We stage touring exhibitions and build our own show equipment. For a show about mountaineering we need a robotic prosthetic-style arm on a table stand that copies a visitor's gloved hand, with a folding ice pick as a prop beside it.

1. One arm a year. Parts and bought-in work should stay under 1,500 euros.
2. A right hand, palm down, of adult size: 170 to 210 mm from wrist to fingertip. All five digits follow our radio glove (2.4 GHz, one bend value per digit) and close within 0.5 s.
3. The forearm lengthens by at least 40 mm within 5 s, visibly changes shape as it does, and keeps its place when power is cut.
4. It holds 0.2 kg in the crook of the four fingers, at any length, without being clamped to the table.
5. A sideways knock of 10 N at a fingertip must not break it.
6. Its foot fits a plinth of 200 x 200 mm. At full length the arm fits a case of 600 x 350 x 300 mm inside. Arm, stand and pick weigh at most 1.5 kg.
7. It runs from our 12 V DC adapters (barrel plug 5.5 x 2.5 mm) and draws at most 30 W. One switch stops everything.
8. Dry halls, up to 35 °C.
9. On tour, one technician swaps a digit within 30 minutes with hand tools, without glue or solder, and takes the arm off its stand for packing.
10. The pick folds to 180 mm or less, opens by hand to a right angle and stays where it is put.

Nobody wears the arm. We have a bench workshop for assembly, painting and wiring. Our suppliers do milling, turning, casting, moulding, sheet metal, laser cutting, welding, every common kind of 3D printing, and small circuit boards.

The designer's answer:

**What the loads ask for**

The hardest case is the arm at full length with the hand open and 0.2 kg on the fingers. Nothing clamps the stand, so the load has to be balanced on a foot under 200 mm square. One arm a year at 1,500 euros rules out moulds and dies. I want laser-cut sheet where a piece is flat, printing where it isn't, and bought drives that carry their own position sensing.

**Five digits from five small servos**

A motor at each joint would need fourteen, and an adult palm has no room for them. Tendons from the forearm would need return springs, and their length would change whenever the forearm slides. So each digit gets one 13 g metal-geared micro servo in the palm and a rigid pushrod, and struts couple the outer joints. The potentiometer inside the servo is the only encoder, which also suits the price.

The finger links are 43, 36 and 35.5 mm long. With the palm, that gives 189 mm from wrist face to middle fingertip. A steel strut runs from a pin above the knuckle to one under the middle joint, so the middle joint bends with the knuckle; a second strut does the same for the tip. The thumb has one strut, and its outer link has a fixed bend.

Each finger takes a quarter of the load, 0.49 N, halfway along its middle link. Nearly straight, that is 0.49 x 61 = 30 N mm at the knuckle. The middle joint turns up to about 1.6 times as fast as the knuckle there, which adds 0.49 x 18 x 1.6 = 14 N mm. The finger's own weight, some 20 g, adds roughly 25 N mm: about 70 in all. In that pose the 11 mm horn stands aslant, with a lever of at most 7.5 mm, so the servo's rated 60 N mm pushes with 8 N; at the lug's lever of about 10 mm that gives 80. As the finger curls, the load's lever shrinks. Stall torque is three times the rated value.

The sideways knock settles the link material. 10 N at 114.5 mm is 1,145 N mm. The root eye is 13 mm across with a 4 mm bore and 5 mm thick, so W = 9 x 25 / 6 = 37.5 mm³ and the stress is 31 MPa, with a higher peak at the bore's edge. Acrylic can crack from such a peak; polycarbonate, which yields at about 60 MPa, gives a little. The centre links are therefore 5 mm polycarbonate and the side links a pair of 2 mm plates. The forks that carry the digits, and the thumb's end link, are sintered nylon.

Every joint turns on a brass bush, 3.96 mm in a reamed 4 mm hole. The screw clamps the bush, not the link, so a tight nut doesn't stiffen the finger. The struts are 1 mm stainless sheet.

The palm is two 3 mm acrylic plates, 10 mm apart. Acrylic is cheap, cuts cleanly and looks finished, and here it is not a long thin lever. Each finger's fork slides in between the plates from the front and takes two M2 bolts. A nylon guard keeps what is grasped off the horns and rods. Shells, caps and armour are resin prints, sanded and sprayed.

**Lengthening without drooping**

A 30 mm linear actuator is too short for the 40 mm asked. A 100 mm one adds 50 mm of travel and about as much body, and would take the arm from 517 to some 617 mm, too long for the case. So I take 50 mm. A rack and pinion could be pushed back when power is cut; the actuator's self-locking screw holds.

The moving member is a 16 mm aluminium tube with a 10 mm bore. It runs in an acetal bush in front, and a nylon carriage 40 mm long behind keeps it from turning. The actuator lies under the tube. At full reach bush and carriage together span 56 mm. I estimate hand and wrist at 0.48 kg; with the load they make about 1.2 N m about the bush's middle. That presses 25 N on the carriage's rear edge, 48.5 mm behind, and with the weight about 32 N on the bush. At a friction of 0.25 that is 14 N, and the straps add at most 6 N. Together that is 20 N. The actuator peaks at 42 N but is rated at 17 N, so loaded moves must be short; if its duty cycle doesn't allow them, it must give way to a stronger one. Its 13 mm/s covers 40 mm in 3.1 s.

For the change of shape I considered a bellows, but it needs a mould and hides the mechanism. Six bowed straps of 0.5 mm polypropylene draw in as the hand moves out. Four are clamped at both ends. The upper two bow less, so they have too little spare length for the stroke; their headed tails slide in the wrist collar.

**Staying upright**

The base is 150 x 190 mm. The load hangs about 164 mm ahead of its front edge: 1.96 x 0.164 = 0.32 N m. A full base plate of 4 mm steel would weigh 0.83 kg and take the whole past 1.5 kg. A plate only in the rear of the base, where its lever is longest, weighs 0.19 kg. With a base 160 mm long I estimate that the stand would hold 0.58 N m against 0.38, and the loaded arm would tip at a slope of only about 7 degrees. That is under the 10 degrees usual for table equipment, so the base reaches 30 mm further forward. Some 13 N of arm and stand then add 13 x 0.03 = 0.39 N m, which makes 0.97 N m and a slope of about 20 degrees, for some 35 g. The stand is solid-printed PLA, which 35 °C allows.

**Power and leads**

Five digit servos at 0.8 A and the actuator at 0.5 A stall at 4.5 A together. A bought 5.5 V, 5 A regulator feeds them: 24.8 W out, about 27.5 W in at 90% efficiency. A board in the cuff, with a bought microcontroller and a 2.4 GHz radio, hears the glove and adds under 1 W. A rocker switch ahead of the regulator cuts everything. Each drive has a 1 A resettable fuse and a current shunt, so the controller can back a blocked digit off to its rated torque.

The digits plug into a small board in the wrist. Five flat servo leads run from there through the tube; their 7.9 x 2.7 mm plugs pass its bore one at a time. A loop in the cuff, between a tie on the carriage and one on a pillar, pays out the stroke.

**The pick**

The blade folds back over its holder, so it adds little length: about 145 mm in all. A lock nut's friction holds it at any angle, and square heels stop it at 90 degrees. All but its pin, screw and nut is printed.

**Building and mending**

Each digit is built in its fork and must fall by its own weight before it goes into the palm. The slide goes into the sleeve from behind, then come the housing, bulkhead and control board. The wrist collar, with its straps, goes on the tube; the harness is plugged in before the bracket closes the collar. Hand, armour, cuff and lid follow. The finished arm is lowered onto the stand and held by three screws. To change a digit, the covers and the guard come off, then two bolts or screws and the rod's horn.

**Check**

- Cost: not costed, so the 1,500 euros aren't shown; every piece and all bought-in work must be priced before release. The small servos, the laser-cut sheet and the absence of tooling serve it.
- Hand: met, a right one, palm down, 189 mm long where 170 to 210 are asked.
- Following the glove and closing in 0.5 s: to be tested, once the buyer has given the glove's radio protocol; about 100 degrees of horn at 600 degrees/s is 0.17 s unloaded.
- Forearm: 50 mm of travel against 40, and the hold without power by the self-locking screw, are met. The straps change shape over the whole stroke. 5 s is to be tested: 13 mm/s gives 3.1 s, but friction will slow the actuator, so its speed at 20 N must first be read from the maker's curve.
- 0.2 kg on the fingers: to be tested; at the rated torque 80 N mm stands against about 70, before friction. Balance is 0.97 against 0.32 N m, to be tested. Loaded, the arm tips at a slope of about 20 degrees.
- 10 N knock: to be tested. The root sees 31 MPa, about half its yield, but the peak at the bore is higher. The 2 mm side links, the forks' 2 mm nylon cheeks and the acrylic at their bolts, only 1.9 mm wide at the deck's front edge, are still to be worked out. The stand will probably slide first. It has only 25 mm to the plinth's edge on either side and 5 mm in front and behind, so a short cord ties the stand to the plinth, slack in use but strong enough to catch the arm, to keep it from dropping on a visitor. It goes through a 6 mm hole across both rear posts. The cord and a screw eye for the plinth aren't in the model yet, and the buyer must still agree to the eye.
- Foot: met, 150 x 190 mm on 200 x 200. Case: met, about 517 long, 180 wide and 202 mm high in 600 x 350 x 300.
- Mass: estimated at about 1.44 kg, to be weighed.
- Power: to be tested; about 28 W with every drive stalled, if the regulator reaches 90%. The single stop switch and the 12 V socket for a 5.5 x 2.5 mm plug are met.
- Halls at 35 °C: the materials allow it, as PLA softens only at about 55 °C; the regulator's heat in the cuff is to be tested.
- Digit swap: no glue or solder, met; 30 minutes to be tested. Arm off the stand: met, three screws.
- Pick: length (145 mm against 180) and right angle (stopped by its heels) met; the friction hold is to be tested.

I accept some weak spots. A pinch between fingertips gives only about 0.55 N and holds some 40 g. I expect 2 to 3 mm of play at a fingertip, and the slide's clearances let the fingertips drop about 3 mm more at full reach. Thumb and fingers can meet, so the controller has to stop both when they do.

In a hall with visitors the arm runs only with its cord tied.

design.py (build123d, millimetres) builds the pieces and their assembly, and ends with product, the parts list, where each made piece names the folder of its shop programs. Its other words: bodies: what moves as one, the first standing still; joins: how the copies of a body hold; joints: a tree, each at 0 in the pose drawn; stops: copies that meet at the end of a range; loops: pins that close a linkage; cables: drawn only; order: each copy with the way it comes from, and how far; show: about six seconds of the product at work; beside: lies by the product; slings: cloth or cord fast to two bodies; yearly: how many are made in a year; spec: the ratings, loads, sizes and flows of such a product; drives: what moves each axis; tools: tool points with their payload. Part 1 of 4:

FILE: design.py
"""3516: a glove-controlled prosthetic arm with a telescoping forearm, on its stand, with its folding pick."""
import math

from build123d import *


# ---------------------------------------------------------------- sizes
# Forearm and hand pieces have their origin on the forearm's axis: x toward the thumb, y toward the cuff, z up.
AXIS_HEIGHT = 145
STROKE, OVERRUN = 50, 1
FIT = 0.2  # clearance a side between printed pieces
SLOT_PLAY, LEAD_CHAMFER = 0.3, 0.6  # over a plate's thickness or a tenon's width; on what slides in
M2_HOLE, M3_HOLE, M4_HOLE, SINK_D = 2.2, 3.4, 4.2, 6.8
M2_INSERT, M3_INSERT = (3, 3), (4, 4)  # hole and length of the heat-set inserts
PILOT = 1.8  # for 2.2 thread-forming screws
SHORT_STANDOFF, LONG_STANDOFF = 5, 10
THICK, THIN, STEEL = 3, 2, 1  # the plastic sheets (extruded, picked to +-0.1) and the stainless sheet

# Stand
BASE_W, BASE_L, BASE_T, BASE_CORNER, BASE_BACK = 150, 190, 6, 32, 80
BASE_HALF = [(BASE_W / 2 - BASE_CORNER, BASE_BACK), (BASE_W / 2, BASE_BACK - BASE_CORNER),  # half outline (x, y), from the back; it reaches forward under the hand
             (BASE_W / 2, BASE_BACK - BASE_L + BASE_CORNER), (BASE_W / 2 - BASE_CORNER, BASE_BACK - BASE_L)]
POST_W, POST_FRONT, POST_BACK = 21, -39, -33
POST_SWEEP = [(POST_FRONT, 85), (-48, 36), (-71.5, BASE_T)]
HEAD_W, HEAD_H, HEAD_CORNER = 35, 43, 9
FACE_W, FACE_H, FACE_CORNER, FACE_FRONT = 32, 42, 8.5, POST_FRONT - THIN
TENON_W, TENON_H = 10, 5  # on the front post, in a notch of the spine's head
POST_LUG_W, POST_LUG_T, POST_SCREW_Z = 11, 4, -34  # under the sleeve, screwed to the back of the front post
HEAD_SCREWS = [(x, z) for x in (-12, 12) for z in (-8.5, 8.5)]
FORK_GAP, FORK_T, FORK_R = 34, 12, 11
TRUNNION_Y, TRUNNION_Z, TRUNNION_X, TRUNNION_SINK = 15.5, -22, 12, 5
FORK_FRONT_SWEEP = [(TRUNNION_Y - FORK_R, 75), (-9, 31), (-39.5, BASE_T)]
FORK_BACK_SWEEP = [(TRUNNION_Y + FORK_R, 58), (35, 27), (56, BASE_T)]
CORD_EYE, CORD_HOLE = (10, 16), 6  # (y, z), across both rear posts: a cord ties the stand to the plinth
BALLAST_T, BALLAST_FRONT, BALLAST_RIM, BALLAST_SCREWS = 4, 28, 4, [(-23, 34), (23, 34)]  # steel weight in the rear of the base

# Spine: half sections as (x, z), from the top down
SLEEVE = [(8.5, 17), (15.5, 10), (15.5, -10), (10, -15.5), (10, -23.5), (8, -25.5)]
SLEEVE_END, SLEEVE_WALL = 72, 7
GUIDE = [(7.8, 12.3), (10.8, 9.3), (10.8, -10.3), (7.5, -10.3), (7.5, -23.2)]
HOUSING = [(10, 21), (18, 13), (18, -9), (12, -16.5), (12, -17)]
HOUSING_BELLY = [(18, -9), (14, -16), (16, -21), (15, -26), (11, -28.5)]
HOUSING_FOOT = [(15, 29), (26, 17), (26, -12), (22, -26), (13, -34)]
HOUSING_FRONT, BELLY_FRONT, FLARE_FRONT, TONGUE_FRONT = 19, 36, 73, 5
HOUSING_RIBS = (19, 24, 29)
RECESS_Y, RECESS_Z, RECESS_L, RECESS_H = 63, -2, 40, 13
HOUSING_SCREW_Y, HOUSING_SCREW_SEAT, HOUSING_TOP_SEAT = 53, 17.5, 19
FOOT_SCREWS = [(x, z) for x in (-16, 16) for z in (-15, 15)]

# Slide
TUBE_D, TUBE_WALL, TUBE_FRONT, TUBE_BACK = 16, 3, -76, 63
TUBE_SCREWS_FRONT, TUBE_SCREWS_BACK, HUB_R, TUBE_SEAT = (-72.5, -64.5), (40, 55), 12, 11
TUBE_FLAT_X, TUBE_FLAT_L = 7, 18  # clocks the wrist collar
BUSH_OD, BUSH_BORE, BUSH_L, BUSH_FLANGE, BUSH_FLANGE_T = 19.5, 16.2, 15, 22, 2
BUSH_FLANGE_AT, BUSH_CHAMFER = POST_BACK - FACE_FRONT, 0.3
CARRIAGE_FRONT = POST_BACK + SLEEVE_WALL + STROKE + OVERRUN  # the actuator ends its stroke just short of the sleeve's front wall
CARRIAGE_BACK, CARRIAGE_PLAY = TUBE_BACK + 2, 0.4
DUCT_D, DUCT_END, TONGUE_Z, TONGUE_T, DUCT_TIE_Y = 12.4, 106, 4, 1.6, 108  # carries the harness into the cuff
ACTUATOR_Z, ACTUATOR_EYE_Y, ACTUATOR_CLOSED = -16.7, 30, 102
ACTUATOR_BARREL, ACTUATOR_ROD, ACTUATOR_EYE_W, ACTUATOR_TAIL_W = 12, 9, 6, 8  # 12 mm micro linear servo, 50 stroke
ACTUATOR_TAIL_Y = ACTUATOR_EYE_Y + ACTUATOR_CLOSED

# Bulkhead, cuff and lid
BULKHEAD_R, BULKHEAD_FRONT, BULKHEAD_BACK, BULKHEAD_RIM = 50, 87, 91, 100
BULKHEAD_HUB_R, BULKHEAD_POCKET = 29, 2
LUG_W, LUG_FRONT, LUG_R, LUG_T = 24, 72, 47.5, 3
TAIL_FORK_X, BULKHEAD_WINDOW_Z, BULKHEAD_WINDOW = 12, -9, (16, 35, 2)
PILLAR_R, PILLAR_D, PILLAR_END = 45.5, 8, 135
PILLARS = [(PILLAR_R * math.sin(math.radians(a)), PILLAR_R * math.cos(math.radians(a))) for a in (45, 135, 225, 315)]
PILLAR_NECK, PILLAR_TIE_Y, TIED_PILLAR = 6, 119, 3
CUFF_R, CUFF_FRONT, CUFF_BACK, CUFF_RELIEF = 52.5, 91, 143, 2
CUFF_BAND, CUFF_FLANGE_R, CUFF_FLANGE_T = (122, 129), 42, 3
CUFF_TONGUE = [(CUFF_BACK, 20), (152, 35), (170, 44), (182, 50), (185, 58)]  # (y, z) of the rear edge
CUFF_VISOR = [(15, 87), (22, 90), (26, 98), (33, 102), (37, 107), (41, 116), (48, 119), (52, 121)]  # (x, y) of the top panel's edge
CUFF_RIBS, CUFF_RIB_Y, CUFF_RIB = (-9, 0, 9), 107, (4.5, 35, 1)
CUFF_BOSS_Y, CUFF_BOSS_D = 163, 26
CUFF_PANEL_H, CUFF_LATCH_Y = 31, 110
LID_Y = PILLAR_END + CUFF_FLANGE_T
JACK_AT, JACK_NECK, JACK_FLATS, SWITCH_AT, SWITCH_CUT = (29, -18), 12, 11, (0, -34), (19.2, 13)
REGULATOR_AT, REGULATOR, REGULATOR_PITCH = (28.5, 2), (17.8, 20.3), (13.5, 16)
REGULATOR_HOLES = [(side * REGULATOR_PITCH[0] / 2, side * REGULATOR_PITCH[1] / 2) for side in (-1, 1)]
REGULATOR_POSTS = [(REGULATOR_AT[0] - x, REGULATOR_AT[1] + z) for x, z in REGULATOR_HOLES]
VENT_Z, VENT_PITCH, VENTS, VENT = 22, 7, 5, (20, 3)
BOARD_Y, BOARD_T, BOARD_R, BOARD_SLOT, BOARD_SLOT_TOP, BOARD_SLOT_CORNER, BOARD_NOTCH = 101, 1.6, 45, 28, 10, 3, 9.5
REGULATOR_Y = LID_Y - LONG_STANDOFF - BOARD_T
BOARD_HOLES = [(-19, -29), (19, -29), (-30, 20), (14, 37.5)]  # (x, z)
SERVO_HEADERS = [(-21.5, 8 - 3.8 * k) for k in range(6)]  # (x, z) of each plug's middle pin: four fingers, thumb, slide
HEADER_PITCH, HEADER_BASE, HEADER_H, HEADER_PIN, PLUG_H = 2.54, 2.5, 8.5, 0.64, 14  # standard three-pin servo plug
TERMINALS = [(-32, -16), (-32, -21)]  # plus and minus, at 5 mm pitch
RAIL_VOLTS, STALL_AMPS = 5.5, [0.8] * 5 + [0.5]
LEAD_T, LEAD_LAYER, TIE_W, TIE_T, TIE_HEAD = 1.1, 1.2, 2.5, 1, (5, 3.6, 4.7)
HARNESS = (5 * LEAD_LAYER, 3 * LEAD_T)  # five flat three-wire leads, face to face

# Straps: corners of the middle line as (y, radius, bend radius), half widths as (y, half width); left and right bow alike
STRAP_T, STRAP_HOLE, FAST_ANGLES, UPPER_ANGLES = 0.5, 2.4, (90, 132, -132, -90), (51, -51)
STRAP_ANGLES = (*FAST_ANGLES, *UPPER_ANGLES)
COLLAR_FRONT, COLLAR_BACK = -95, -55
STRAP_Y, STRAP_R, STRAP_END, STRAP_BEND = COLLAR_BACK + STRAP_T / 2, LUG_R + STRAP_T / 2, 86.5, 21
STRAP_BOW = [(STRAP_Y, 13, 0), (STRAP_Y, 59, STRAP_BEND), (-23, 111, 47), (58, STRAP_R, STRAP_BEND), (STRAP_END, STRAP_R, 0)]  # 11 longer than taut at full stroke
STRAP_HALF = [(-56, 4.7), (-45, 7), (-25, 10), (5, 12.8), (40, 15), (65, 14.5), (88, 11.5)]
# The upper pair bows less: its tails slide out of the collar for the rest of the stroke.
TAIL_R, TAIL_END, TAIL_HEAD_W, TAIL_HEAD_L, TAIL_SLOT = 25, -91, 13, 5, 1.2
TAIL_GUIDE = (16, 4.4)  # section of the rib in the collar that each tail runs in
UPPER_BOW = [(TAIL_END, TAIL_R, 0), (-35, TAIL_R, STRAP_BEND), (-20, 83, 35), (68, STRAP_R, STRAP_BEND), (STRAP_END, STRAP_R, 0)]
UPPER_HALF = [STRAP_HALF[0], (-42, 5.2), (-25, 9), *STRAP_HALF[3:]]
UPPER_TAIL = [(TAIL_END + TAIL_HEAD_L, STRAP_HALF[0][1]), (TAIL_END + TAIL_HEAD_L, TAIL_HEAD_W / 2), (TAIL_END, TAIL_HEAD_W / 2)]
STRAP_SCREW_R, CLAMP_Y, CLAMP_PITCH, CLAMP_L, CLAMP_W = 16, 80, 9, 25, 13
RING_OD, RING_ID, EAR_W, EAR_R, EAR_NOTCH = 40, 24, 16, 26.5, 10.2

# Wrist: the collar's outline as (radius, y)
COLLAR = [(31, COLLAR_FRONT), (32, -94), (32, -89.5), (30.5, -88.5), (30.5, -75), (29, -73.5), (29, -72), (30.5, -70.5), (30.5, -57), (29, COLLAR_BACK)]
COLLAR_BORE_R, COLLAR_FLOOR = 27, 5
COLLAR_BLOCKS = [  # raised panel and blocks: angle from the top, span, section
    (36, 24, [(28, -89), (31.5, -89), (31.5, -76.5), (28, -73)]),
    (27, 20, [(28, -72), (31.5, -68), (31.5, -53), (29.5, -51), (28, -52)]),
    (-7, 16, [(28, -72), (31.3, -69), (31.3, -60), (28, -56)]),
]
CHEVRON_ANGLE, CHEVRON_FLOOR, CHEVRON = 104, 28.6, [(-4, -77), (4, -73), (-4, -68), (-4, -70.5), (0.5, -73), (-4, -75)]
SUNK_BAR_Y, SUNK_BAR_FLOOR, SUNK_BAR, COLLAR_NOTCH_ANGLE = -82, 29.7, (4, 11), -20
BRACKET_R, BRACKET_T, BRACKET_BOSS, BRACKET_NOTCH_W, BRACKET_NOTCH_Z = 29, 3, 7, 18, 16.5
BRACKET_SCREWS = [(-13.2, 9), (13.2, 9), (0, -25.5)]
WRIST_BOARD_Y, WRIST_BOARD_R, WRIST_BOARD_HOLES = -86.4, 26.6, [(-12.5, 0), (12.5, 0)]
WRIST_BOARD, WRIST_BOARD_CORNER = [(9.5, 30), (9.5, 3.5), (16, 3.5), (16, -3.5), (9.5, -3.5), (9.5, -21.5)], 1  # half outline (x, z), clear of the collar's bosses and strap guides
WRIST_HEADERS = [(7.2 - 3.6 * k, 21.3) for k in range(5)]  # (x, z) of each plug's middle pin: four fingers, thumb
HARNESS_HEADERS = [(x, -17) for x, _ in WRIST_HEADERS]  # on the board's back, under the hub
ARM_X, ARM_W, ARM_END, ARM_BOLT_Y = 19.7, 7, -111, -104

# Palm
DECK_Z, PALM_GAP = 1, LONG_STANDOFF
DECK_TOP = DECK_Z + THICK
FRAME_Z = DECK_TOP + PALM_GAP
FRAME_TOP = FRAME_Z + THICK
PALM_BACK = [(37.5, -147), (43, -144), (43, -122), (25, -110.5), (25, COLLAR_FRONT), (-25, COLLAR_FRONT), (-25, -103), (-35, -105.5), (-46, -118), (-51, -137)]
DECK_SETBACK, FRAME_SETBACK = 9.5, 6  # of the front edges behind each knuckle
COVER_STANDOFFS, MIDDLE_STANDOFF = [(-45, -133), (-39.5, -117), (38, -125), (34.5, -150.5)], (-9, -152)
ARMOUR_SCREWS = [(-18, -114.8), (18, -114.8)]
KNUCKLE_SCREWS = [(-31, -149), (13.5, -157.5)]
KNUCKLE_Z = 10
GUARD_WALL, GUARD_SETBACK, GUARD_BACK, GUARD_FOOT = 1.4, 7, -98, 2
GUARD_SECTION = [(-175, -13.5), (-149.5, -13.5), (-144.5, -18.6), (-138, -18.6), (-135.5, -27.4), (-130, -27.4), (-118, -24.2), (-90, -24.2)]  # underside (y, z): cradle, heel, floor
GUARD_SLOPE = [(7, -27.4), (25, -15.4)]  # (x, z): it rises toward the thumb, whose pushrod leaves there

# Servo: 13 g micro size; z = 0 under its ears, the long end toward -x
SERVO_L, SERVO_W, SERVO_EARS, SERVO_EAR_T, SERVO_PITCH = 22.8, 12.2, 32.3, 2.5, 27.8
SERVO_UP, SERVO_DOWN, SERVO_AXIS, SERVO_COLLAR, SERVO_SPLINE = 6.8, 15.9, 6.1, 10.8, 4.8
SERVO_MID = SERVO_AXIS - SERVO_L / 2
SERVO_WINDOW, LEAD_NOTCH, THUMB_LEAD_NOTCH = (SERVO_L + 2 * FIT, SERVO_W + 2 * SLOT_PLAY), (5, 2.2), (9.5, 5.5)
SERVO_HOLES = (SERVO_MID - SERVO_PITCH / 2, SERVO_MID + SERVO_PITCH / 2)
HORN_R, HORN_T, HORN_TOP = 11, 1.5, 15  # a shorter arm would swing the ring finger's ball into the thumb's horn
BALL_D, BALL_LIFT, BALL_H, SOCKET_L, ROD_L = 4.8, 3.5, 6.3, 13, 30

# Fingers: knuckle (x, y), fan, bend as posed, servo's axis (x, y), pushrod's length between balls
FINGERS = {
    "index": ((26, -164.5), 9, 35, (26.5, -125.5), 44),
    "middle": ((3, -170), 3, 26.5, (8, -131), 44),
    "ring": ((-20, -163), -1, 18.5, (-10.5, -124), 44),
    "little": ((-42, -155), -7, 31.5, (-29.5, -117.8), 43.5),
}
FINGER_RANGE = (2, 82)
PAYLOAD_KG = 0.2  # in the crook of the four fingers
# Links lie along X from their first pivot, with the back of the finger toward +Y. Pins are (radius, angle).
PROXIMAL_L, MIDDLE_L = 43, 36
PALM_PIN, MIDDLE_PIN, PROXIMAL_PIN, TIP_PIN, ROD_PIN = (10.5, 46), (10, -61), (6.5, 70), (11, -70), (12.5, -34)
STRUT_L, TIP_STRUT_L, STRUT_W, STRUT_EYE, STRUT_BEND = 44, 40, 3.2, 2.9, 5
LINK_R, SIDE_R, EYE_R, PIN_EYE, WAIST = 5.5, 3, 3.6, 3.2, 3.8
LINK_T, ROOT_R, SIDE_PLAY = 5, 6.5, 0.2  # the links are polycarbonate, which bends under a knock from the side and doesn't snap
PLATE_IN = LINK_T / 2 + SIDE_PLAY
PLATE_OUT = PLATE_IN + THIN
# Every pivot and strut pin is a brass bush that its M2 screw clamps tight; the link turns on it in a reamed hole
PIN_HOLE, PIVOT_D, JOURNAL_D, RUNNING_PLAY, BUSH_EDGE = 2.05, 4, 3, 0.04, 0.1
PIVOT_L, JOURNAL_L, SHOULDER_D, SHOULDER_L = 2 * PLATE_IN, STEEL + 0.15, 4.5, 0.4
TIP_SHOULDER_L = PLATE_OUT + SHOULDER_L - LINK_T / 2
STRUT_IN, STRUT_HEAD = PLATE_OUT + SHOULDER_L + (JOURNAL_L - STEEL) / 2, PLATE_OUT + SHOULDER_L + JOURNAL_L
PIVOT_BUSH = [(PIVOT_D - RUNNING_PLAY, PIVOT_L)]  # steps of (diameter, length), from the end that bears on the link
STRUT_BUSH, TIP_STRUT_BUSH = ([(SHOULDER_D, length), (JOURNAL_D - RUNNING_PLAY, JOURNAL_L)] for length in (SHOULDER_L, TIP_SHOULDER_L))
KNUCKLE_W, KNUCKLE_BACK, KNUCKLE_THROAT, KNUCKLE_GUSSET = 15, -16, -8.5, -3.5  # the block of a digit's fork, between the palm plates
KNUCKLE_BOLT_X, KNUCKLE_BOLT_ZS = -12.5, (-4.5, 4.5)
SHELL_HALF, SHELL_WALL = 9.5, 1.1
PROXIMAL_BACK, MIDDLE_BACK, PROXIMAL_FLAT, MIDDLE_FLAT = 9.5, 12, 4.5, 5
PROXIMAL_SIDE = [(12, 14), (12, 2), (15.5, -5.5), (32, -5.5), (40.5, 1), (40.5, 14)]
MIDDLE_SIDE = [(3.5, 16), (4, -1), (10, -6.5), (20, -7), (30, -4.5), (38.5, 3), (42, 16)]
CAP_START, TONGUE_END = 7, 22
CAP = [(7, 8.4, 8.2, 0), (15, 8.4, 8.1, 0.1), (24, 7.6, 7.2, 0.3), (31, 6.4, 5.8, 0.4), (34.2, 4.8, 4.1, 0.4), (35.5, 2.6, 2.1, 0.4)]  # x, half width, half height, middle
NAIL_AT, NAIL = 21, (8, 3)

# Thumb
THUMB_AT, THUMB_FAN, THUMB_BEND, THUMB_RANGE = (39, -136.5, -16.5), 84, 32, (0, 60)
THUMB_SERVO, THUMB_ROD_L = (SERVO_MID, -106), 45.5
THUMB_PROXIMAL_L, THUMB_MIDDLE_L, THUMB_TIP_BEND = 27, 27, 36
THUMB_PALM_PIN, THUMB_MIDDLE_PIN, THUMB_ROD_PIN = (11, 40), (11, -54), (10, -76)
THUMB_HOOK = [(0, 0), (-7, 5), (-9, 13), (-3, 17), (3, 13), (12, -1.5)]  # the strut's middle line, from its palm pin
THUMB_STRUT_L, THUMB_STRUT_W, THUMB_LINK_R = 26, 4, 5
THUMB_COLUMN, THUMB_NOTCH, THUMB_THROAT, THUMB_BOLT_X = (-5, 8), 1.5, 11, -0.5
THUMB_TIP_SCREW, THUMB_SLOT_END = 7, 22
THUMB_PROXIMAL_BACK, THUMB_MIDDLE_BACK = 13, 12
THUMB_PROXIMAL_SIDE = [(15.6, 17), (15.6, 7.8), (9, 5.5), (7, -4), (20, -4), (24.5, 4), (27, 17)]
THUMB_MIDDLE_SIDE = [(1, 14), (4, 3), (9, -7), (22, -7), (28.5, 2), (30, 14)]
THUMB_CAP = [(7, 9, 9, 0), (15, 9.6, 9.4, 0), (24, 9.2, 8.8, -0.3), (31, 7.8, 7.2, -0.8), (35.5, 5.4, 4.8, -1.2), (37.4, 2.8, 2.4, -1.4)]

# Armour: rows of (y, left edge, right edge, crown)
COVER_T, SKIRT_T, SKIRT_BOTTOM = 2, 2.5, -7
RIM_Z = FRAME_TOP + COVER_T
ARMOUR = [(-104, -33, 22, 26), (-112, -44, 34, 27.5), (-120, -49, 45, 28.5), (-128, -52, 50, 29), (-136, -54, 51, 29), (-144, -55, 47, 29), (-152, -55, 41, 29), (-160, -55, 40, 28.5), (-168, -55, 40, 27.5)]
ARMOUR_RIBS = [((-38, -153), (-31, -141), (-6, -120)), ((-21, -161), (-18, -145), (0, -120)), ((-1, -165), (-3, -148), (6, -121)), ((17, -160), (10, -146), (10, -121))]  # front, peak, rear
RIB_FOOT, RIB_PEAK, RIB_HALF = 27, 33.5, 7
SMALL_RIBS = [((-29, -155), (-25, -147), (-13, -132)), ((-10, -162), (-10, -151), (-2, -134)), ((7, -162), (4, -152), (6, -136))]  # between the four
SMALL_RIB_PEAK, SMALL_RIB_HALF = 31, 3
CREASE, CREASE_PEAK, CREASE_HALF = ((25, -152), (22.5, -131), (21, -117)), 29.8, 8  # from the wrist block to the thumb's web
BLOCK_W, BLOCK_FRONT, BLOCK_BACK, BLOCK_BLEND_Z, ARMOUR_SEAT = 37, -115, -99.5, 26, 27.5
BLOCK_CROWN = (32.5, 33.5, 29)  # height at the little finger's side, in the middle and at the thumb's
SEAM = [(-58, -152), (-38, -154), (-30, -162), (-10, -166), (10, -166), (18, -161), (44, -161)]
KNUCKLE_LIP = [(44, -180), (38, -190), (22, -190), (13, -197), (-2, -197), (-12, -189), (-28, -189), (-35, -179), (-53, -175)]
KNUCKLE_COVER_Z, KNUCKLE_COVER_TOP, KNUCKLE_ARCH = 20, 26.5, (-145, -60, 45, 28)
KNUCKLE_BOSSES = [(25.5, -178, 13), (2, -183, 4), (-22.5, -177, -3), (-43.5, -166.5, -7)]  # x, y, fan
THUMB_BOSS = (44.5, -138.5, 56)
WEB = [(RIM_Z, (31, -150), 32, 19), (24, (31, -151), 29, 15), (28.5, (31, -152), 23, 8), (30.2, (31, -152.5), 16, 3)]  # between forefinger and thumb: z, middle, length, width
WEB_TURN, ARMOUR_LIP_T = 55, 2.4
ARMOUR_LIP = [(34, -160.7), (41.2, -160.7), (41.2, -152.8), (53.4, -147.1), (50, -138), (34, -138)]
BOSS_L, BOSS_W, BOSS_H, BOSS_GROOVES = 31, 20, 11, [(8.9, 9.8), (11.2, 8.2), (13.2, 6.3)]
NOSE_STRIP_W, NOSE_STRIP_X, NOSE_STRIP_RISE = 8, 6.3, 0.5  # the ribbed band down each boss's nose
FIELD, PAD, THUMB_FIELD = (-8.5, 7, 10), (-6.8, 5.4, 6.5), (-8, 6, 7.5)  # on a boss's top: round end, square end, width
BEAD_AT, BEAD_H, STUD_AT, STUD_D = 5.7, 3.2, (9.5, 8.6, 2.6), 3
THUMB_WALLS = [[(40.5, -178), (40.5, -152.3), (53, -146.5)], [(48.3, -120.6), (26.8, -105.6)]]
SHELL_ROOM = 1.2  # between the forefinger's shell and the inside of that wall
THUMB_LEDGE = [(38, -178), (40.5, -178), (40.5, -152.3), (53, -146.5), (54, -133), (48.3, -120.6), (26.8, -105.6), (25, -108.5), (35, -118), (34, -145), (31.5, -147.5), (31.5, -160), (35, -165)]
LITTLE_WALL = [(-55.5, -158), (-55.5, -137), (-50, -116), (-37.3, -102), (-26, -99.5)]
LITTLE_LEDGE = [(-55.5, -151), *LITTLE_WALL[1:4], (-34, -105), (-36.6, -110), (-36.6, -122), (-40, -136), (-48.5, -138), (-50, -151)]
BADGE_AT, WALL_SEAM_Y, WALL_ARCH = (-167, 11), -155.5, [(-176, SKIRT_BOTTOM), (-167, SKIRT_BOTTOM + 1.8), (-154, SKIRT_BOTTOM)]

# Pick: X along it from the front pin, Y up from the table, Z across
PICK_AT, PICK_PIN_H, PICK_PITCH = (142.5, -43), 13, 72
PICK_HALF_T, PICK_LINK_T, PICK_LINK_H, BLADE_T = 6.5, 5.5, 16, 3
PICK_SLOT_Y, PICK_SLOT, PICK_KEY, PICK_KEY_H, PICK_PEG_X = PICK_PIN_H + 1, (57, 7), (27, 37), 2.5, 30  # the key's two ends, along the link's slot
PICK_BOND_END, PICK_RELIEF = 40, 0.6  # behind the bond the links stand free, so that the screw can draw them onto the cheeks
PICK_HEEL, PICK_GROOVE_PLAY = 8, 0.6
PICK_END = PICK_PITCH - PICK_HEEL - 0.1
PICK_HALF = [(-15, 2), (-13, 12), (-6, 19), (24, 19), (25, 17.5), (PICK_END - 4, 19), (PICK_END, 12), (PICK_END, 0), (-13, 0)]
PICK_GROOVE = [(-1, 22), (-1, 16), (20, 16), (30, 10), (50, 4), (66, 4), (66, 22)]
TEETH, TOOTH_PITCH, TOOTH_RISE = 7, 4, 0.7
BLADE_BACK = [(0, 16), (3, 22.5), (32, 31.5), (62, 35.5)]
ADZE_AT, ADZE_SWING, ADZE_L, ADZE_T = (84.5, 31), 21, 48, 3


# ---------------------------------------------------------------- linkage
def polar(radius, angle, about=(0, 0)):
    return about[0] + radius * math.cos(math.radians(angle)), about[1] + radius * math.sin(math.radians(angle))


def heading(a, b):
    return math.degrees(math.atan2(b[1] - a[1], b[0] - a[0]))


def crank_angle(anchor, pivot, radius, length):
    """Direction of the crank on pivot whose pin a link of that length ties to anchor."""
    span = math.dist(anchor, pivot)
    return heading(pivot, anchor) + math.degrees(math.acos((span**2 + radius**2 - length**2) / (2 * span * radius)))


def wrapped(angle):
    return (angle + 180) % 360 - 180


def finger_links(bend):
    """Origin and direction of each link of a finger, in the plane of its knuckle."""
    anchor, joint = polar(*PALM_PIN), polar(PROXIMAL_L, -bend)
    crank = crank_angle(anchor, joint, MIDDLE_PIN[0], STRUT_L)
    middle = -bend + wrapped(crank - MIDDLE_PIN[1] + bend)
    tip_anchor, tip_joint = polar(PROXIMAL_PIN[0], PROXIMAL_PIN[1] - bend, joint), polar(MIDDLE_L, middle, joint)
    tip_crank = crank_angle(tip_anchor, tip_joint, TIP_PIN[0], TIP_STRUT_L)
    return {
        "proximal": ((0, 0), -bend),
        "middle": (joint, middle),
        "tip": (tip_joint, middle + wrapped(tip_crank - TIP_PIN[1] - middle)),
        "strut": (anchor, heading(anchor, polar(MIDDLE_PIN[0], crank, joint))),
        "tip strut": (tip_anchor, middle + wrapped(heading(tip_anchor, polar(TIP_PIN[0], tip_crank, tip_joint)) - middle)),
    }


def thumb_links(bend):
    anchor, joint = polar(*THUMB_PALM_PIN), polar(THUMB_PROXIMAL_L, -bend)
    crank = crank_angle(anchor, joint, THUMB_MIDDLE_PIN[0], THUMB_STRUT_L)
    return {
        "proximal": ((0, 0), -bend),
        "middle": (joint, -bend + wrapped(crank - THUMB_MIDDLE_PIN[1] + bend)),
        "strut": (anchor, heading(anchor, polar(THUMB_MIDDLE_PIN[0], crank, joint))),
    }


def digit_plane(at, fan):
    """X along the straight digit, Y up, Z along its pivots."""
    return Plane(at, x_dir=(*polar(1, fan - 90), 0), z_dir=(*polar(1, fan + 180), 0)).location


THUMB_PLANE = digit_plane(THUMB_AT, THUMB_FAN)
FINGER_PLANES = {name: digit_plane((*row[0], KNUCKLE_Z), row[1]) for name, row in FINGERS.items()}


def spot(place, *at):
    return (place * Pos(*at)).position


def way(place, *along):
    return spot(place, *along) - place.position


# ---------------------------------------------------------------- shared features
def across(y):
    """The plane square to the forearm at y, drawn in (x, z); its normal points to the hand."""
    return Plane.XZ.offset(-y)


def radial(angle):
    """Turns the top of the forearm toward the thumb's side."""
    return Rot(0, angle, 0)


def both_sides(half, grow=0):
    """The whole section from its right half."""
    with BuildSketch() as section:
        Polygon(*[(-x, z) for x, z in half], *reversed(half), align=None)
        if grow:
            offset(amount=grow, kind=Kind.INTERSECTION)
    return section.sketch


def outline(points, radius=0):
    """A polygon with rounded corners."""
    turning = sum(a[0] * b[1] - b[0] * a[1] for a, b in zip(points, [*points[1:], points[0]]))
    with BuildSketch() as shape:
        Polygon(*(points if turning > 0 else reversed(points)), align=None)
        if radius:
            fillet(shape.vertices(), radius)
    return shape.sketch


def oval(length, width, turn=0):
    with BuildSketch() as shape:
        SlotOverall(length, width, rotation=turn)
    return shape.sketch


def oblong(length, width, radius=0):
    return outline([(-length / 2, -width / 2), (length / 2, -width / 2), (length / 2, width / 2), (-length / 2, width / 2)], radius)


def bar(points, radius):
    """Adds a round-ended bar along the points to the sketch."""
    for a, b in zip(points, points[1:]):
        with Locations(Location(((a[0] + b[0]) / 2, (a[1] + b[1]) / 2), heading(a, b))):
            SlotCenterToCenter(math.dist(a, b), 2 * radius)


def discs(points, diameter, mode=Mode.ADD):
    with Locations(*points):
        Circle(diameter / 2, mode=mode)


def holes(points, diameter):
    discs(points, diameter, Mode.SUBTRACT)


def bore(places, diameter, depth):
    """Holes that run down from each place, against its z."""
    with Locations(*places):
        Cylinder(diameter / 2, depth, align=(Align.CENTER, Align.CENTER, Align.MAX), mode=Mode.SUBTRACT)


def facing(at, normal):
    return Plane(at, z_dir=normal).location


def insert_seats(places, size):
    bore(places, size[0], size[1] + 1)


def countersinks(places, depth):
    """Sunk seats for ISO 10642 M3 screws."""
    with Locations(*places):
        Cylinder(SINK_D / 2, 1.5, align=STANDING, mode=Mode.SUBTRACT)
        Cone(M3_HOLE / 2, SINK_D / 2, (SINK_D - M3_HOLE) / 2, align=(Align.CENTER, Align.CENTER, Align.MAX), mode=Mode.SUBTRACT)
    bore(places, M3_HOLE, depth)


UP, DOWN, FORE, AFT, RIGHT, LEFT = (0, 0, 1), (0, 0, -1), (0, -1, 0), (0, 1, 0), (1, 0, 0), (-1, 0, 0)
STANDING = (Align.CENTER, Align.CENTER, Align.MIN)
HANGING = (Align.CENTER, Align.CENTER, Align.MAX)
ALONG = (Align.CENTER, Align.MIN, Align.CENTER)


# ---------------------------------------------------------------- stand
def ballast_outline(play=0):
    """The rear of the base, inside a rim."""
    with BuildSketch() as plate:
        add(both_sides(BASE_HALF, play - BALLAST_RIM))
        with Locations((0, BALLAST_FRONT - play)):
            Rectangle(BASE_W, BASE_L, align=(Align.CENTER, Align.MIN), mode=Mode.INTERSECT)
        fillet(plate.vertices(), 2)
    return plate.sketch


BALLAST_SEATS = [facing((x, y, BALLAST_T + FIT), DOWN) for x, y in BALLAST_SCREWS]
POST_SEAT = facing((0, POST_BACK, AXIS_HEIGHT + POST_SCREW_Z), AFT)


def make_ballast():
    """Keeps the stand upright with the forearm out and the hand loaded."""
    with BuildPart() as plate:
        extrude(ballast_outline(), BALLAST_T)
        countersinks([facing((x, y, 0), DOWN) for x, y in BALLAST_SCREWS], BALLAST_T)
    return plate.part


def make_stand():
    """Open to the top: the whole arm lifts off it when three screws are out."""
    pin_z, post_top, floor = AXIS_HEIGHT + TRUNNION_Z, AXIS_HEIGHT - HEAD_H / 2, BASE_T
    with BuildPart() as stand:
        extrude(both_sides(BASE_HALF), BASE_T)
        chamfer(stand.edges().group_by(Axis.Z)[0] + stand.edges().group_by(Axis.Z)[-1], 0.4)
        with BuildSketch(Plane.YZ):  # front post
            with BuildLine():
                ThreePointArc(*POST_SWEEP)
                Polyline(POST_SWEEP[-1], (POST_BACK, floor), (POST_BACK, post_top), (POST_FRONT, post_top), POST_SWEEP[0])
            make_face()
        extrude(amount=POST_W / 2, both=True)
        with Locations((0, (POST_FRONT + POST_BACK) / 2, post_top)):  # tenon
            Box(TENON_W, POST_BACK - POST_FRONT - 2 * FIT, TENON_H, align=STANDING)
        chamfer(stand.edges().group_by(Axis.Z)[-1], LEAD_CHAMFER)
        with BuildSketch(Plane.YZ.offset(FORK_GAP / 2), Plane.YZ.offset(-FORK_GAP / 2 - FORK_T)):  # rear posts
            with BuildLine():
                ThreePointArc(*FORK_FRONT_SWEEP)
                Line(FORK_FRONT_SWEEP[-1], FORK_BACK_SWEEP[-1])
                ThreePointArc(*FORK_BACK_SWEEP)
                Line(FORK_BACK_SWEEP[0], (TRUNNION_Y + FORK_R, pin_z))
                ThreePointArc((TRUNNION_Y + FORK_R, pin_z), (TRUNNION_Y, pin_z + FORK_R), (TRUNNION_Y - FORK_R, pin_z))
                Line((TRUNNION_Y - FORK_R, pin_z), FORK_FRONT_SWEEP[0])
            make_face()
        extrude(amount=FORK_T, dir=RIGHT)
        outer_faces = [facing((side * (FORK_GAP / 2 + FORK_T), TRUNNION_Y, pin_z), (side, 0, 0)) for side in (-1, 1)]
        bore(outer_faces, M3_HOLE, FORK_T)
        bore(outer_faces, 6.5, TRUNNION_SINK)
        bore([facing((FORK_GAP / 2 + FORK_T, *CORD_EYE), RIGHT)], CORD_HOLE, FORK_GAP + 2 * FORK_T)
        extrude(ballast_outline(SLOT_PLAY), BALLAST_T + FIT, mode=Mode.SUBTRACT)
        insert_seats([*BALLAST_SEATS, POST_SEAT], M3_INSERT)
    return stand.part


# ---------------------------------------------------------------- spine and slide
TRUNNIONS = [facing((side * TRUNNION_X, TRUNNION_Y, TRUNNION_Z), (side, 0, 0)) for side in (-1, 1)]
HOUSING_SCREWS = [facing((0, HOUSING_SCREW_Y - 5, HOUSING_TOP_SEAT), UP), *(facing((side * HOUSING_SCREW_SEAT, HOUSING_SCREW_Y, RECESS_Z + 3), (side, 0, 0)) for side in (-1, 1))]
HOUSING_INSERTS = [place * Pos(0, 0, SLEEVE[0][1] - HOUSING_TOP_SEAT) for place in HOUSING_SCREWS]  # in blind holes: nothing reaches the guide
CARRIAGE_SCREWS = [facing((0, y, TUBE_SEAT), UP) for y in TUBE_SCREWS_BACK]
HUB_SCREWS = [facing((-TUBE_SEAT, y, 0), LEFT) for y in TUBE_SCREWS_FRONT]
TUBE_HOLES = [facing(Vector(outward) * TUBE_D / 2 + (0, 0, y - TUBE_FRONT), outward) for outward, places in ((LEFT, TUBE_SCREWS_FRONT), (FORE, TUBE_SCREWS_BACK)) for y in places]


def head_sketch(width, height, corner):
    """Eight-sided, with holes for the guide bush and four screws."""
    with BuildSketch() as plate:
        Rectangle(width, height)
        chamfer(plate.vertices(), corner)
        holes([(0, 0)], BUSH_OD + FIT)
        holes(HEAD_SCREWS, M3_HOLE)
    return plate.sketch


def make_spine_head():
    """Stays on the sleeve and holds the guide bush in it; its notch sits on the tenon of the stand's front post."""
    with BuildPart() as head:
        with BuildSketch():
            add(head_sketch(HEAD_W, HEAD_H, HEAD_CORNER))
            with Locations((0, -HEAD_H / 2)):
                Rectangle(TENON_W + 2 * FIT, TENON_H + SLOT_PLAY, align=(Align.CENTER, Align.MIN), mode=Mode.SUBTRACT)
        extrude(amount=POST_BACK - POST_FRONT)
    return head.part


def make_face_plate():
    with BuildPart() as plate:
        extrude(head_sketch(FACE_W, FACE_H, FACE_CORNER), THIN)
    return plate.part


def make_spine_sleeve():
    with BuildPart() as sleeve:
        extrude(across(POST_BACK) * both_sides(SLEEVE), POST_BACK - SLEEVE_END)
        with BuildSketch(across(POST_BACK)):  # lug for the front post's screw
            bar([(0, POST_SCREW_Z), (0, SLEEVE[-1][1])], POST_LUG_W / 2)
            holes([(0, POST_SCREW_Z)], M3_HOLE)
        extrude(amount=-POST_LUG_T)
        with Locations(*TRUNNIONS):
            Cylinder(4.2, 4, align=HANGING)
        extrude(across(SLEEVE_END) * both_sides(GUIDE), SLEEVE_END - POST_BACK - SLEEVE_WALL, mode=Mode.SUBTRACT)
        with BuildSketch(Plane.YZ.offset(SLEEVE[1][0]), Plane.YZ.offset(-SLEEVE[1][0])):  # pointed flutes in the flanks
            with BuildLine():
                Polyline((-30, -3), (-30, 4), (-20, 4))
                ThreePointArc((-20, 4), (-17.5, 2), (-19, -0.5))
                Line((-19, -0.5), (-30, -3))
            make_face()
            with Locations((-16, -7)):
                SlotOverall(26, 2.4)
        extrude(amount=0.8, both=True, mode=Mode.SUBTRACT)
        front = facing((0, POST_BACK, 0), FORE)
        bore([front], BUSH_OD + FIT, SLEEVE_WALL)
        bore([front], BUSH_FLANGE + 2 * FIT, BUSH_FLANGE_T)
        insert_seats([facing((x, POST_BACK, z), FORE) for x, z in HEAD_SCREWS], M3_INSERT)
        bore(TRUNNIONS, M3_INSERT[0], TRUNNION_X)
        insert_seats(HOUSING_INSERTS, M2_INSERT)
    return sleeve.part


def make_spine_housing():
    with BuildPart() as housing:
        extrude(across(HOUSING_FRONT) * both_sides(HOUSING), HOUSING_FRONT - FLARE_FRONT)
        with BuildSketch(across(BELLY_FRONT)) as belly:
            add(both_sides(HOUSING_BELLY))
            fillet(belly.vertices().filter_by(lambda corner: corner.Y < HOUSING_BELLY[0][1] - 1), 4)
        extrude(amount=BELLY_FRONT - FLARE_FRONT)
        waist = [*HOUSING[:3], (16, -24), HOUSING_BELLY[-1]]
        between = [(a[0] + (b[0] - a[0]) / 4, a[1] + (b[1] - a[1]) / 4) for a, b in zip(waist, HOUSING_FOOT)]
        loft([across(y) * both_sides(half) for y, half in ((FLARE_FRONT, waist), ((FLARE_FRONT + BULKHEAD_FRONT) / 2, between), (BULKHEAD_FRONT, HOUSING_FOOT))])
        for y in HOUSING_RIBS:
            extrude(across(y) * both_sides([(10.4, 22), (19, 13.4), (19, -8)]), -2.5)
        extrude(across(TONGUE_FRONT) * both_sides([(9.5, 19), (12, 16.5), (12, 14)]), TONGUE_FRONT - HOUSING_FRONT)  # tongue over the sleeve
        extrude(across(TONGUE_FRONT) * both_sides([(9.5, 20), (12, 17.5), (12, 14)]), -2.5)
        with Locations(HOUSING_SCREWS[0]):
            Cylinder(4, 3, align=STANDING)
        for side in (-1, 1):  # long recess in each flank, with an oval button and the screw's boss
            floor = Plane.YZ.offset(side * (HOUSING[1][0] - 1.2))
            with BuildSketch(floor):
                with Locations((RECESS_Y, RECESS_Z)):
                    SlotOverall(RECESS_L, RECESS_H)
            extrude(amount=side * 12, mode=Mode.SUBTRACT)
            with BuildSketch(floor):
                with Locations((RECESS_Y - RECESS_L / 2 + 4.5, RECESS_Z - 1)):
                    SlotOverall(11, 5.5, rotation=90)
            extrude(amount=side * 3, taper=15)
            with BuildSketch(floor):  # bar along the recess
                with Locations((RECESS_Y + 1, RECESS_Z)):
                    SlotOverall(RECESS_L - 12, 6.5)
            extrude(amount=side * 1.4, taper=35)
        with Locations(*HOUSING_SCREWS[1:]):
            Cylinder(2.5, 1, align=HANGING)
        extrude(across(BULKHEAD_FRONT) * both_sides(SLEEVE, FIT), BULKHEAD_FRONT, mode=Mode.SUBTRACT)
        bore(HOUSING_SCREWS, 2.4, 5)
        bore([place * Pos(0, 0, 3) for place in HOUSING_SCREWS], 4.6, 3)
        insert_seats([facing((x, BULKHEAD_FRONT, z), AFT) for x, z in FOOT_SCREWS], M3_INSERT)
    return housing.part


def make_slide_tube():
    """Along z from its front end."""
    with BuildPart() as tube:
        Cylinder(TUBE_D / 2, TUBE_BACK - TUBE_FRONT, align=STANDING)
        Cylinder(TUBE_D / 2 - TUBE_WALL, TUBE_BACK - TUBE_FRONT, align=STANDING, mode=Mode.SUBTRACT)
        chamfer(tube.edges().filter_by(GeomType.CIRCLE), 0.3)
        with Locations((TUBE_FLAT_X, 0, 0)):
            Box(TUBE_D, TUBE_D, TUBE_FLAT_L, align=(Align.MIN, Align.CENTER, Align.MIN), mode=Mode.SUBTRACT)
        bore(TUBE_HOLES, 3, TUBE_D / 2)
    return tube.part


def make_guide_bush():
    """Along z from its front end; the flange is caught between the spine's head and the sleeve."""
    with BuildPart() as bush:
        Cylinder(BUSH_OD / 2, BUSH_L, align=STANDING)
        chamfer(bush.edges().filter_by(GeomType.CIRCLE), BUSH_CHAMFER)
        with Locations((0, 0, BUSH_FLANGE_AT)):
            Cylinder(BUSH_FLANGE / 2, BUSH_FLANGE_T, align=STANDING)
        Cylinder(BUSH_BORE / 2, BUSH_L, align=STANDING, mode=Mode.SUBTRACT)
    return bush.part


def make_carriage():
    """Keeps the tube from turning in the sleeve, takes the actuator's push, and drives the harness to and fro in its duct."""
    fork_half = GUIDE[-1][0] - CARRIAGE_PLAY
    with BuildPart() as carriage:
        extrude(across(CARRIAGE_FRONT) * both_sides(GUIDE[:3], -CARRIAGE_PLAY), CARRIAGE_FRONT - CARRIAGE_BACK)
        chamfer([edge for face in carriage.faces().filter_by(Axis.Y) for edge in face.edges()], 0.6)
        with Locations(facing((0, CARRIAGE_BACK, 0), AFT)):
            Cylinder(DUCT_D / 2, DUCT_END - CARRIAGE_BACK, align=STANDING)
        with Locations((0, ACTUATOR_EYE_Y + 0.5, ACTUATOR_Z + 1.2)):  # fork for the actuator's eye
            Box(2 * fork_half, 10, 12.4)
        with Locations((0, ACTUATOR_EYE_Y, ACTUATOR_Z - 1)):
            Box(ACTUATOR_EYE_W + 2 * FIT, 14, 12.4, mode=Mode.SUBTRACT)
        bore([facing((fork_half, ACTUATOR_EYE_Y, ACTUATOR_Z), RIGHT)], 4.1, 2 * fork_half)
        mouth = facing((0, CARRIAGE_FRONT, 0), FORE)
        bore([mouth], TUBE_D + FIT, TUBE_BACK - CARRIAGE_FRONT)
        bore([mouth], TUBE_D - 2 * TUBE_WALL, DUCT_END - CARRIAGE_FRONT)
        with BuildSketch(Plane.XY.offset(TONGUE_Z)):  # hammer-headed tongue for the tie
            with Locations((0, DUCT_TIE_Y - 1)):
                Rectangle(HARNESS[0], 8)
            with Locations((0, DUCT_TIE_Y + 2.5)):
                Rectangle(HARNESS[0] + 2, 2)
        extrude(amount=TONGUE_T)
        countersinks(CARRIAGE_SCREWS, 6)
    return carriage.part


# ---------------------------------------------------------------- bulkhead, cuff, straps
CLAMP_HOLES = [(-CLAMP_PITCH / 2, 0), (CLAMP_PITCH / 2, 0)]

def make_bulkhead():
    with BuildPart() as bulkhead:
        with Locations(facing((0, BULKHEAD_FRONT, 0), AFT)):
            Cylinder(BULKHEAD_R, BULKHEAD_RIM - BULKHEAD_FRONT, align=STANDING)
        chamfer(bulkhead.edges().filter_by(GeomType.CIRCLE), 0.6)
        bore([facing((0, BULKHEAD_RIM, 0), AFT)], 2 * BULKHEAD_R - 5, BULKHEAD_RIM - BULKHEAD_BACK)
        with BuildSketch(across(BULKHEAD_BACK)):  # four pockets, between ribs that run out to the pillars
            Circle(BULKHEAD_R - 3.5)
            Circle(BULKHEAD_HUB_R, mode=Mode.SUBTRACT)
            for turn in (45, -45):
                Rectangle(2 * BULKHEAD_R, PILLAR_D + 2, rotation=turn, mode=Mode.SUBTRACT)
            holes(BOARD_HOLES, 11)
        extrude(amount=BULKHEAD_POCKET, mode=Mode.SUBTRACT)
        for angle in STRAP_ANGLES:  # a lug for each strap
            pad = Plane(radial(angle) * Pos(0, 0, LUG_R))
            lug = outline([(-LUG_W / 2, BULKHEAD_FRONT + 1), (-LUG_W / 2, LUG_FRONT + 3), (3 - LUG_W / 2, LUG_FRONT), (LUG_W / 2 - 3, LUG_FRONT), (LUG_W / 2, LUG_FRONT + 3), (LUG_W / 2, BULKHEAD_FRONT + 1)])
            extrude(pad * lug, -LUG_T)
            bore([pad.location * Pos(x, CLAMP_Y) for x, _ in CLAMP_HOLES], 2.4, LUG_T)
        with BuildSketch(across(BULKHEAD_BACK)):  # pillars for the cuff and its lid
            discs(PILLARS, PILLAR_D)
        extrude(amount=BULKHEAD_BACK - PILLAR_END)
        with BuildSketch(across(PILLAR_TIE_Y)):  # neck for the harness's tie
            discs([PILLARS[TIED_PILLAR]], PILLAR_D + 1)
            holes([PILLARS[TIED_PILLAR]], PILLAR_NECK)
        extrude(amount=TIE_W / 2 + SLOT_PLAY, both=True, mode=Mode.SUBTRACT)
        with BuildSketch(across(BULKHEAD_BACK)):  # bosses for the board
            discs(BOARD_HOLES, 7)
        extrude(amount=BULKHEAD_BACK - BOARD_Y)
        for side in (-1, 1):  # fork for the actuator's tail
            with BuildSketch(Plane.YZ.offset(side * TAIL_FORK_X)):
                add(outline([(BULKHEAD_BACK, ACTUATOR_Z - 9), (ACTUATOR_TAIL_Y, ACTUATOR_Z - 5), (ACTUATOR_TAIL_Y, ACTUATOR_Z + 5), (BULKHEAD_BACK, ACTUATOR_Z + 9)]))
                discs([(ACTUATOR_TAIL_Y, ACTUATOR_Z)], 10)
            extrude(amount=-side * 4)
            with Locations(facing((side * TAIL_FORK_X, ACTUATOR_TAIL_Y, ACTUATOR_Z), (side, 0, 0))):
                Cylinder(4, TAIL_FORK_X - ACTUATOR_TAIL_W / 2 - FIT, align=HANGING)
        bore([facing((TAIL_FORK_X, ACTUATOR_TAIL_Y, ACTUATOR_Z), RIGHT)], M4_HOLE, 2 * TAIL_FORK_X)
        with BuildSketch(across(BULKHEAD_BACK)):  # window for the actuator and the leads, holes for the housing
            with Locations((0, BULKHEAD_WINDOW_Z)):
                RectangleRounded(*BULKHEAD_WINDOW)
            discs(FOOT_SCREWS, M3_HOLE)
        extrude(amount=BULKHEAD_BACK - BULKHEAD_FRONT, mode=Mode.SUBTRACT)
        insert_seats([facing((x, PILLAR_END, z), AFT) for x, z in PILLARS], M3_INSERT)
        insert_seats([facing((x, BOARD_Y, z), AFT) for x, z in BOARD_HOLES], M3_INSERT)
    return bulkhead.part


def drum(radius, front=70, back=195):
    return Solid.make_cylinder(radius, back - front, Plane((0, front, 0), z_dir=AFT))


def raised(sketch, direction, height):
    """A panel on the cuff: the sketch, carried out from its plane as far as that height above the cuff."""
    with BuildPart() as panel:
        extrude(sketch, 2 * CUFF_R, dir=direction)
        add(drum(CUFF_R + height), mode=Mode.INTERSECT)
    return panel.part


def latch_bow():
    """A U that opens toward the hand."""
    with BuildSketch() as bow:
        with BuildLine() as middle:
            FilletPolyline(*[(CUFF_LATCH_Y + y, z) for y, z in ((-8, 6.5), (6.5, 6.5), (6.5, -5.5), (-8, -5.5))], radius=4)
        make_face(middle.wire().offset_2d(2.2).edges())
    return bow.sketch


def make_cuff():
    inside = BULKHEAD_R + FIT
    with BuildPart() as cuff:
        with BuildSketch():
            add(outline([(0, CUFF_FRONT), (CUFF_R - 0.8, CUFF_FRONT), (CUFF_R, CUFF_FRONT + 0.8), (CUFF_R, CUFF_BAND[0] - 1.5), (CUFF_R + CUFF_RELIEF + 0.6, CUFF_BAND[0] + 1),
                         (CUFF_R + CUFF_RELIEF + 0.6, CUFF_BAND[1] - 1), (CUFF_R, CUFF_BAND[1] + 1.5), (CUFF_R + 1, CUFF_BACK), (CUFF_R, 190), (0, 190)]))
        revolve(axis=Axis.Y)
        visor = [*CUFF_VISOR, (CUFF_VISOR[-1][0], CUFF_BAND[0] + 3)]
        for drop, back in ((0.7, 0), (0, 0.9)):  # top panel, its edge broken by a step
            add(raised(Plane.XY.offset(16) * outline([(x, y + back) for x, y in (*visor, *[(-x, y) for x, y in reversed(visor)])], 1.5), UP, CUFF_RELIEF - drop))
        for x in CUFF_RIBS:
            add(raised(Pos(x, CUFF_RIB_Y, 30) * oblong(*CUFF_RIB), UP, CUFF_RELIEF + 1.3))
            for end in (-1, 1):  # a block on each end
                add(raised(Pos(x, CUFF_RIB_Y + end * (CUFF_RIB[1] / 2 - 1.8), 30) * oblong(CUFF_RIB[0] + 0.6, 4, 1), UP, CUFF_RELIEF + 2.3))
        for side in (-1, 1):  # side panels with their latches
            flank = Plane.YZ.offset(side * 30)
            add(raised(flank * Pos((CUFF_FRONT + CUFF_BAND[0]) / 2 + 1, 1) * oblong(CUFF_BAND[0] - CUFF_FRONT + 3, CUFF_PANEL_H), (side, 0, 0), CUFF_RELIEF - 0.5))
            add(raised(flank * latch_bow(), (side, 0, 0), CUFF_RELIEF + 2))
            add(raised(flank * Pos(CUFF_LATCH_Y - 4, 0.5) * oblong(13, 3.4, 1), (side, 0, 0), CUFF_RELIEF + 1.4))
            for z in (-3.5, 0.5, 4.5):  # teeth in front of the tongue
                add(raised(flank * Pos(CUFF_LATCH_Y - 13, z) * oblong(3, 2.4, 0.6), (side, 0, 0), CUFF_RELIEF + 0.8))
        for radius, height in ((CUFF_BOSS_D / 2, 4.4), (CUFF_BOSS_D / 2 - 2.5, 6.4)):  # round boss on the tongue
            with BuildPart() as boss:
                with Locations((0, CUFF_BOSS_Y, CUFF_R - 3)):
                    Cylinder(radius, height, align=STANDING)
                fillet(boss.edges().sort_by(Axis.Z)[-1], 1.4)
        with BuildSketch(Plane.YZ):  # the rear edge sweeps up into the tongue
            with BuildLine():
                Spline(*CUFF_TONGUE, tangents=[(0, 1), (0, 1)])
                Polyline(CUFF_TONGUE[-1], (200, CUFF_TONGUE[-1][1]), (200, -60), (CUFF_BACK, -60), CUFF_TONGUE[0])
            make_face()
        extrude(amount=60, both=True, mode=Mode.SUBTRACT)
        add([drum(CUFF_R - 0.5, back=CUFF_FRONT), drum(inside, back=PILLAR_END), drum(CUFF_FLANGE_R), drum(inside, front=LID_Y)], mode=Mode.SUBTRACT)
        bore([facing((x, LID_Y, z), AFT) for x, z in PILLARS], M3_HOLE, CUFF_FLANGE_T)
    return cuff.part


def socket_neck(play=0):
    """Two flats keep the barrel socket from turning."""
    with BuildSketch() as neck:
        Circle((JACK_NECK + play) / 2)
        Rectangle(2 * JACK_NECK, JACK_FLATS + play, mode=Mode.INTERSECT)
    return neck.sketch


def make_cuff_lid():
    """Drawn in (x, z)."""
    with BuildPart() as lid:
        with BuildSketch():
            Circle(BULKHEAD_R - FIT)
            holes(PILLARS, M3_HOLE)
            holes(REGULATOR_POSTS, M2_HOLE)
            with Locations(JACK_AT):
                add(socket_neck(FIT), mode=Mode.SUBTRACT)  # M12 barrel socket
            with Locations(SWITCH_AT):
                Rectangle(*SWITCH_CUT, mode=Mode.SUBTRACT)  # 21 x 15 rocker switch
            with Locations((0, VENT_Z)), GridLocations(VENT_PITCH, 0, VENTS, 1):
                SlotOverall(*VENT, rotation=90, mode=Mode.SUBTRACT)
        extrude(amount=THIN)
    return lid.part


def make_control_board():
    """A horseshoe round the actuator, its parts toward the lid."""
    with BuildPart() as board:
        with BuildSketch():
            Circle(BOARD_R)
            with Locations((0, BOARD_SLOT_TOP - BOARD_R)):
                RectangleRounded(BOARD_SLOT, 2 * BOARD_R, BOARD_SLOT_CORNER, mode=Mode.SUBTRACT)
            holes(PILLARS, BOARD_NOTCH)
            holes([(-x, z) for x, z in BOARD_HOLES], 3.2)
        extrude(amount=BOARD_T)
    return board.part


def strap_line(bow):
    """A strap's middle line in (y, radius), from the wrist to the cuff."""
    with BuildLine() as line:
        FilletPolyline(*[corner[:2] for corner in bow], radius=[corner[2] for corner in bow[1:-1]])
    return line.wire()


def strap_edge(half_widths):
    """One edge of a strap seen from outside, in (half width, y)."""
    return Edge.make_spline([(half, y, 0) for y, half in half_widths])


def bowed_band(bow, half_widths, tail=()):
    """A flat blank, set warm to its bow; drawn above the axis, with the holes for its clamp at the cuff."""
    line, edge = strap_line(bow), strap_edge(half_widths)
    with BuildPart() as band:
        with BuildSketch(Plane.YZ):
            trace(line, STRAP_T)
        extrude(amount=20, both=True)
        with BuildSketch():
            with BuildLine():
                add([edge, edge.mirror(Plane.YZ)])
                for end in ([half_widths[0], *tail], half_widths[-1:]):
                    Polyline(*[(half, y) for y, half in end], *[(-half, y) for y, half in reversed(end)])
            make_face()
        extrude(amount=120, dir=UP, mode=Mode.INTERSECT)
        bore([Pos(x, CLAMP_Y, STRAP_R + 1) for x, _ in CLAMP_HOLES], STRAP_HOLE, 2)
    return band.part


def make_strap():
    with BuildPart() as strap:
        add(bowed_band(STRAP_BOW, STRAP_HALF))
        bore([facing((0, STRAP_Y + 1, STRAP_SCREW_R), AFT)], STRAP_HOLE, 2)
    return strap.part


def make_upper_strap():
    return bowed_band(UPPER_BOW, UPPER_HALF, UPPER_TAIL)


def make_strap_clamp():
    with BuildPart() as clamp:
        with BuildSketch():
            RectangleRounded(CLAMP_L, CLAMP_W, 2)
            add(outline([(-8, -CLAMP_W / 2), (-5, 1.6 - CLAMP_W / 2), (5, 1.6 - CLAMP_W / 2), (8, -CLAMP_W / 2)]), mode=Mode.SUBTRACT)  # hollow front edge
            holes(CLAMP_HOLES, M2_HOLE)
        extrude(amount=THIN)
    return clamp.part


def make_clamp_ring():
    """Clamps four straps; its notched ears guide the tails of the other two, and their heads can't pass."""
    with BuildPart() as ring:
        with BuildSketch():
            Circle(RING_OD / 2)
            with Locations(*[Rot(0, 0, -angle) for angle in UPPER_ANGLES]):
                Rectangle(EAR_W, EAR_R, align=(Align.CENTER, Align.MIN))
                with Locations((0, TAIL_R - STRAP_T / 2)):
                    Rectangle(EAR_NOTCH, EAR_R, align=(Align.CENTER, Align.MIN), mode=Mode.SUBTRACT)
            Circle(RING_ID / 2, mode=Mode.SUBTRACT)
            holes([polar(STRAP_SCREW_R, 90 - angle) for angle in FAST_ANGLES], M2_HOLE)
        extrude(amount=THIN)
    return ring.part


# ---------------------------------------------------------------- wrist
STRAP_SEATS = [radial(angle) * facing((0, COLLAR_BACK, STRAP_SCREW_R), AFT) for angle in FAST_ANGLES]
BRACKET_SEATS = [facing((x, COLLAR_FRONT + BRACKET_T, z), FORE) for x, z in BRACKET_SCREWS]
WRIST_BOARD_SEATS = [facing((x, WRIST_BOARD_Y, z), AFT) for x, z in WRIST_BOARD_HOLES]
ARM_SEATS = [facing((side * ARM_X, ARM_BOLT_Y, z), outward) for side in (-1, 1) for z, outward in ((FRAME_Z, UP), (DECK_TOP, DOWN))]
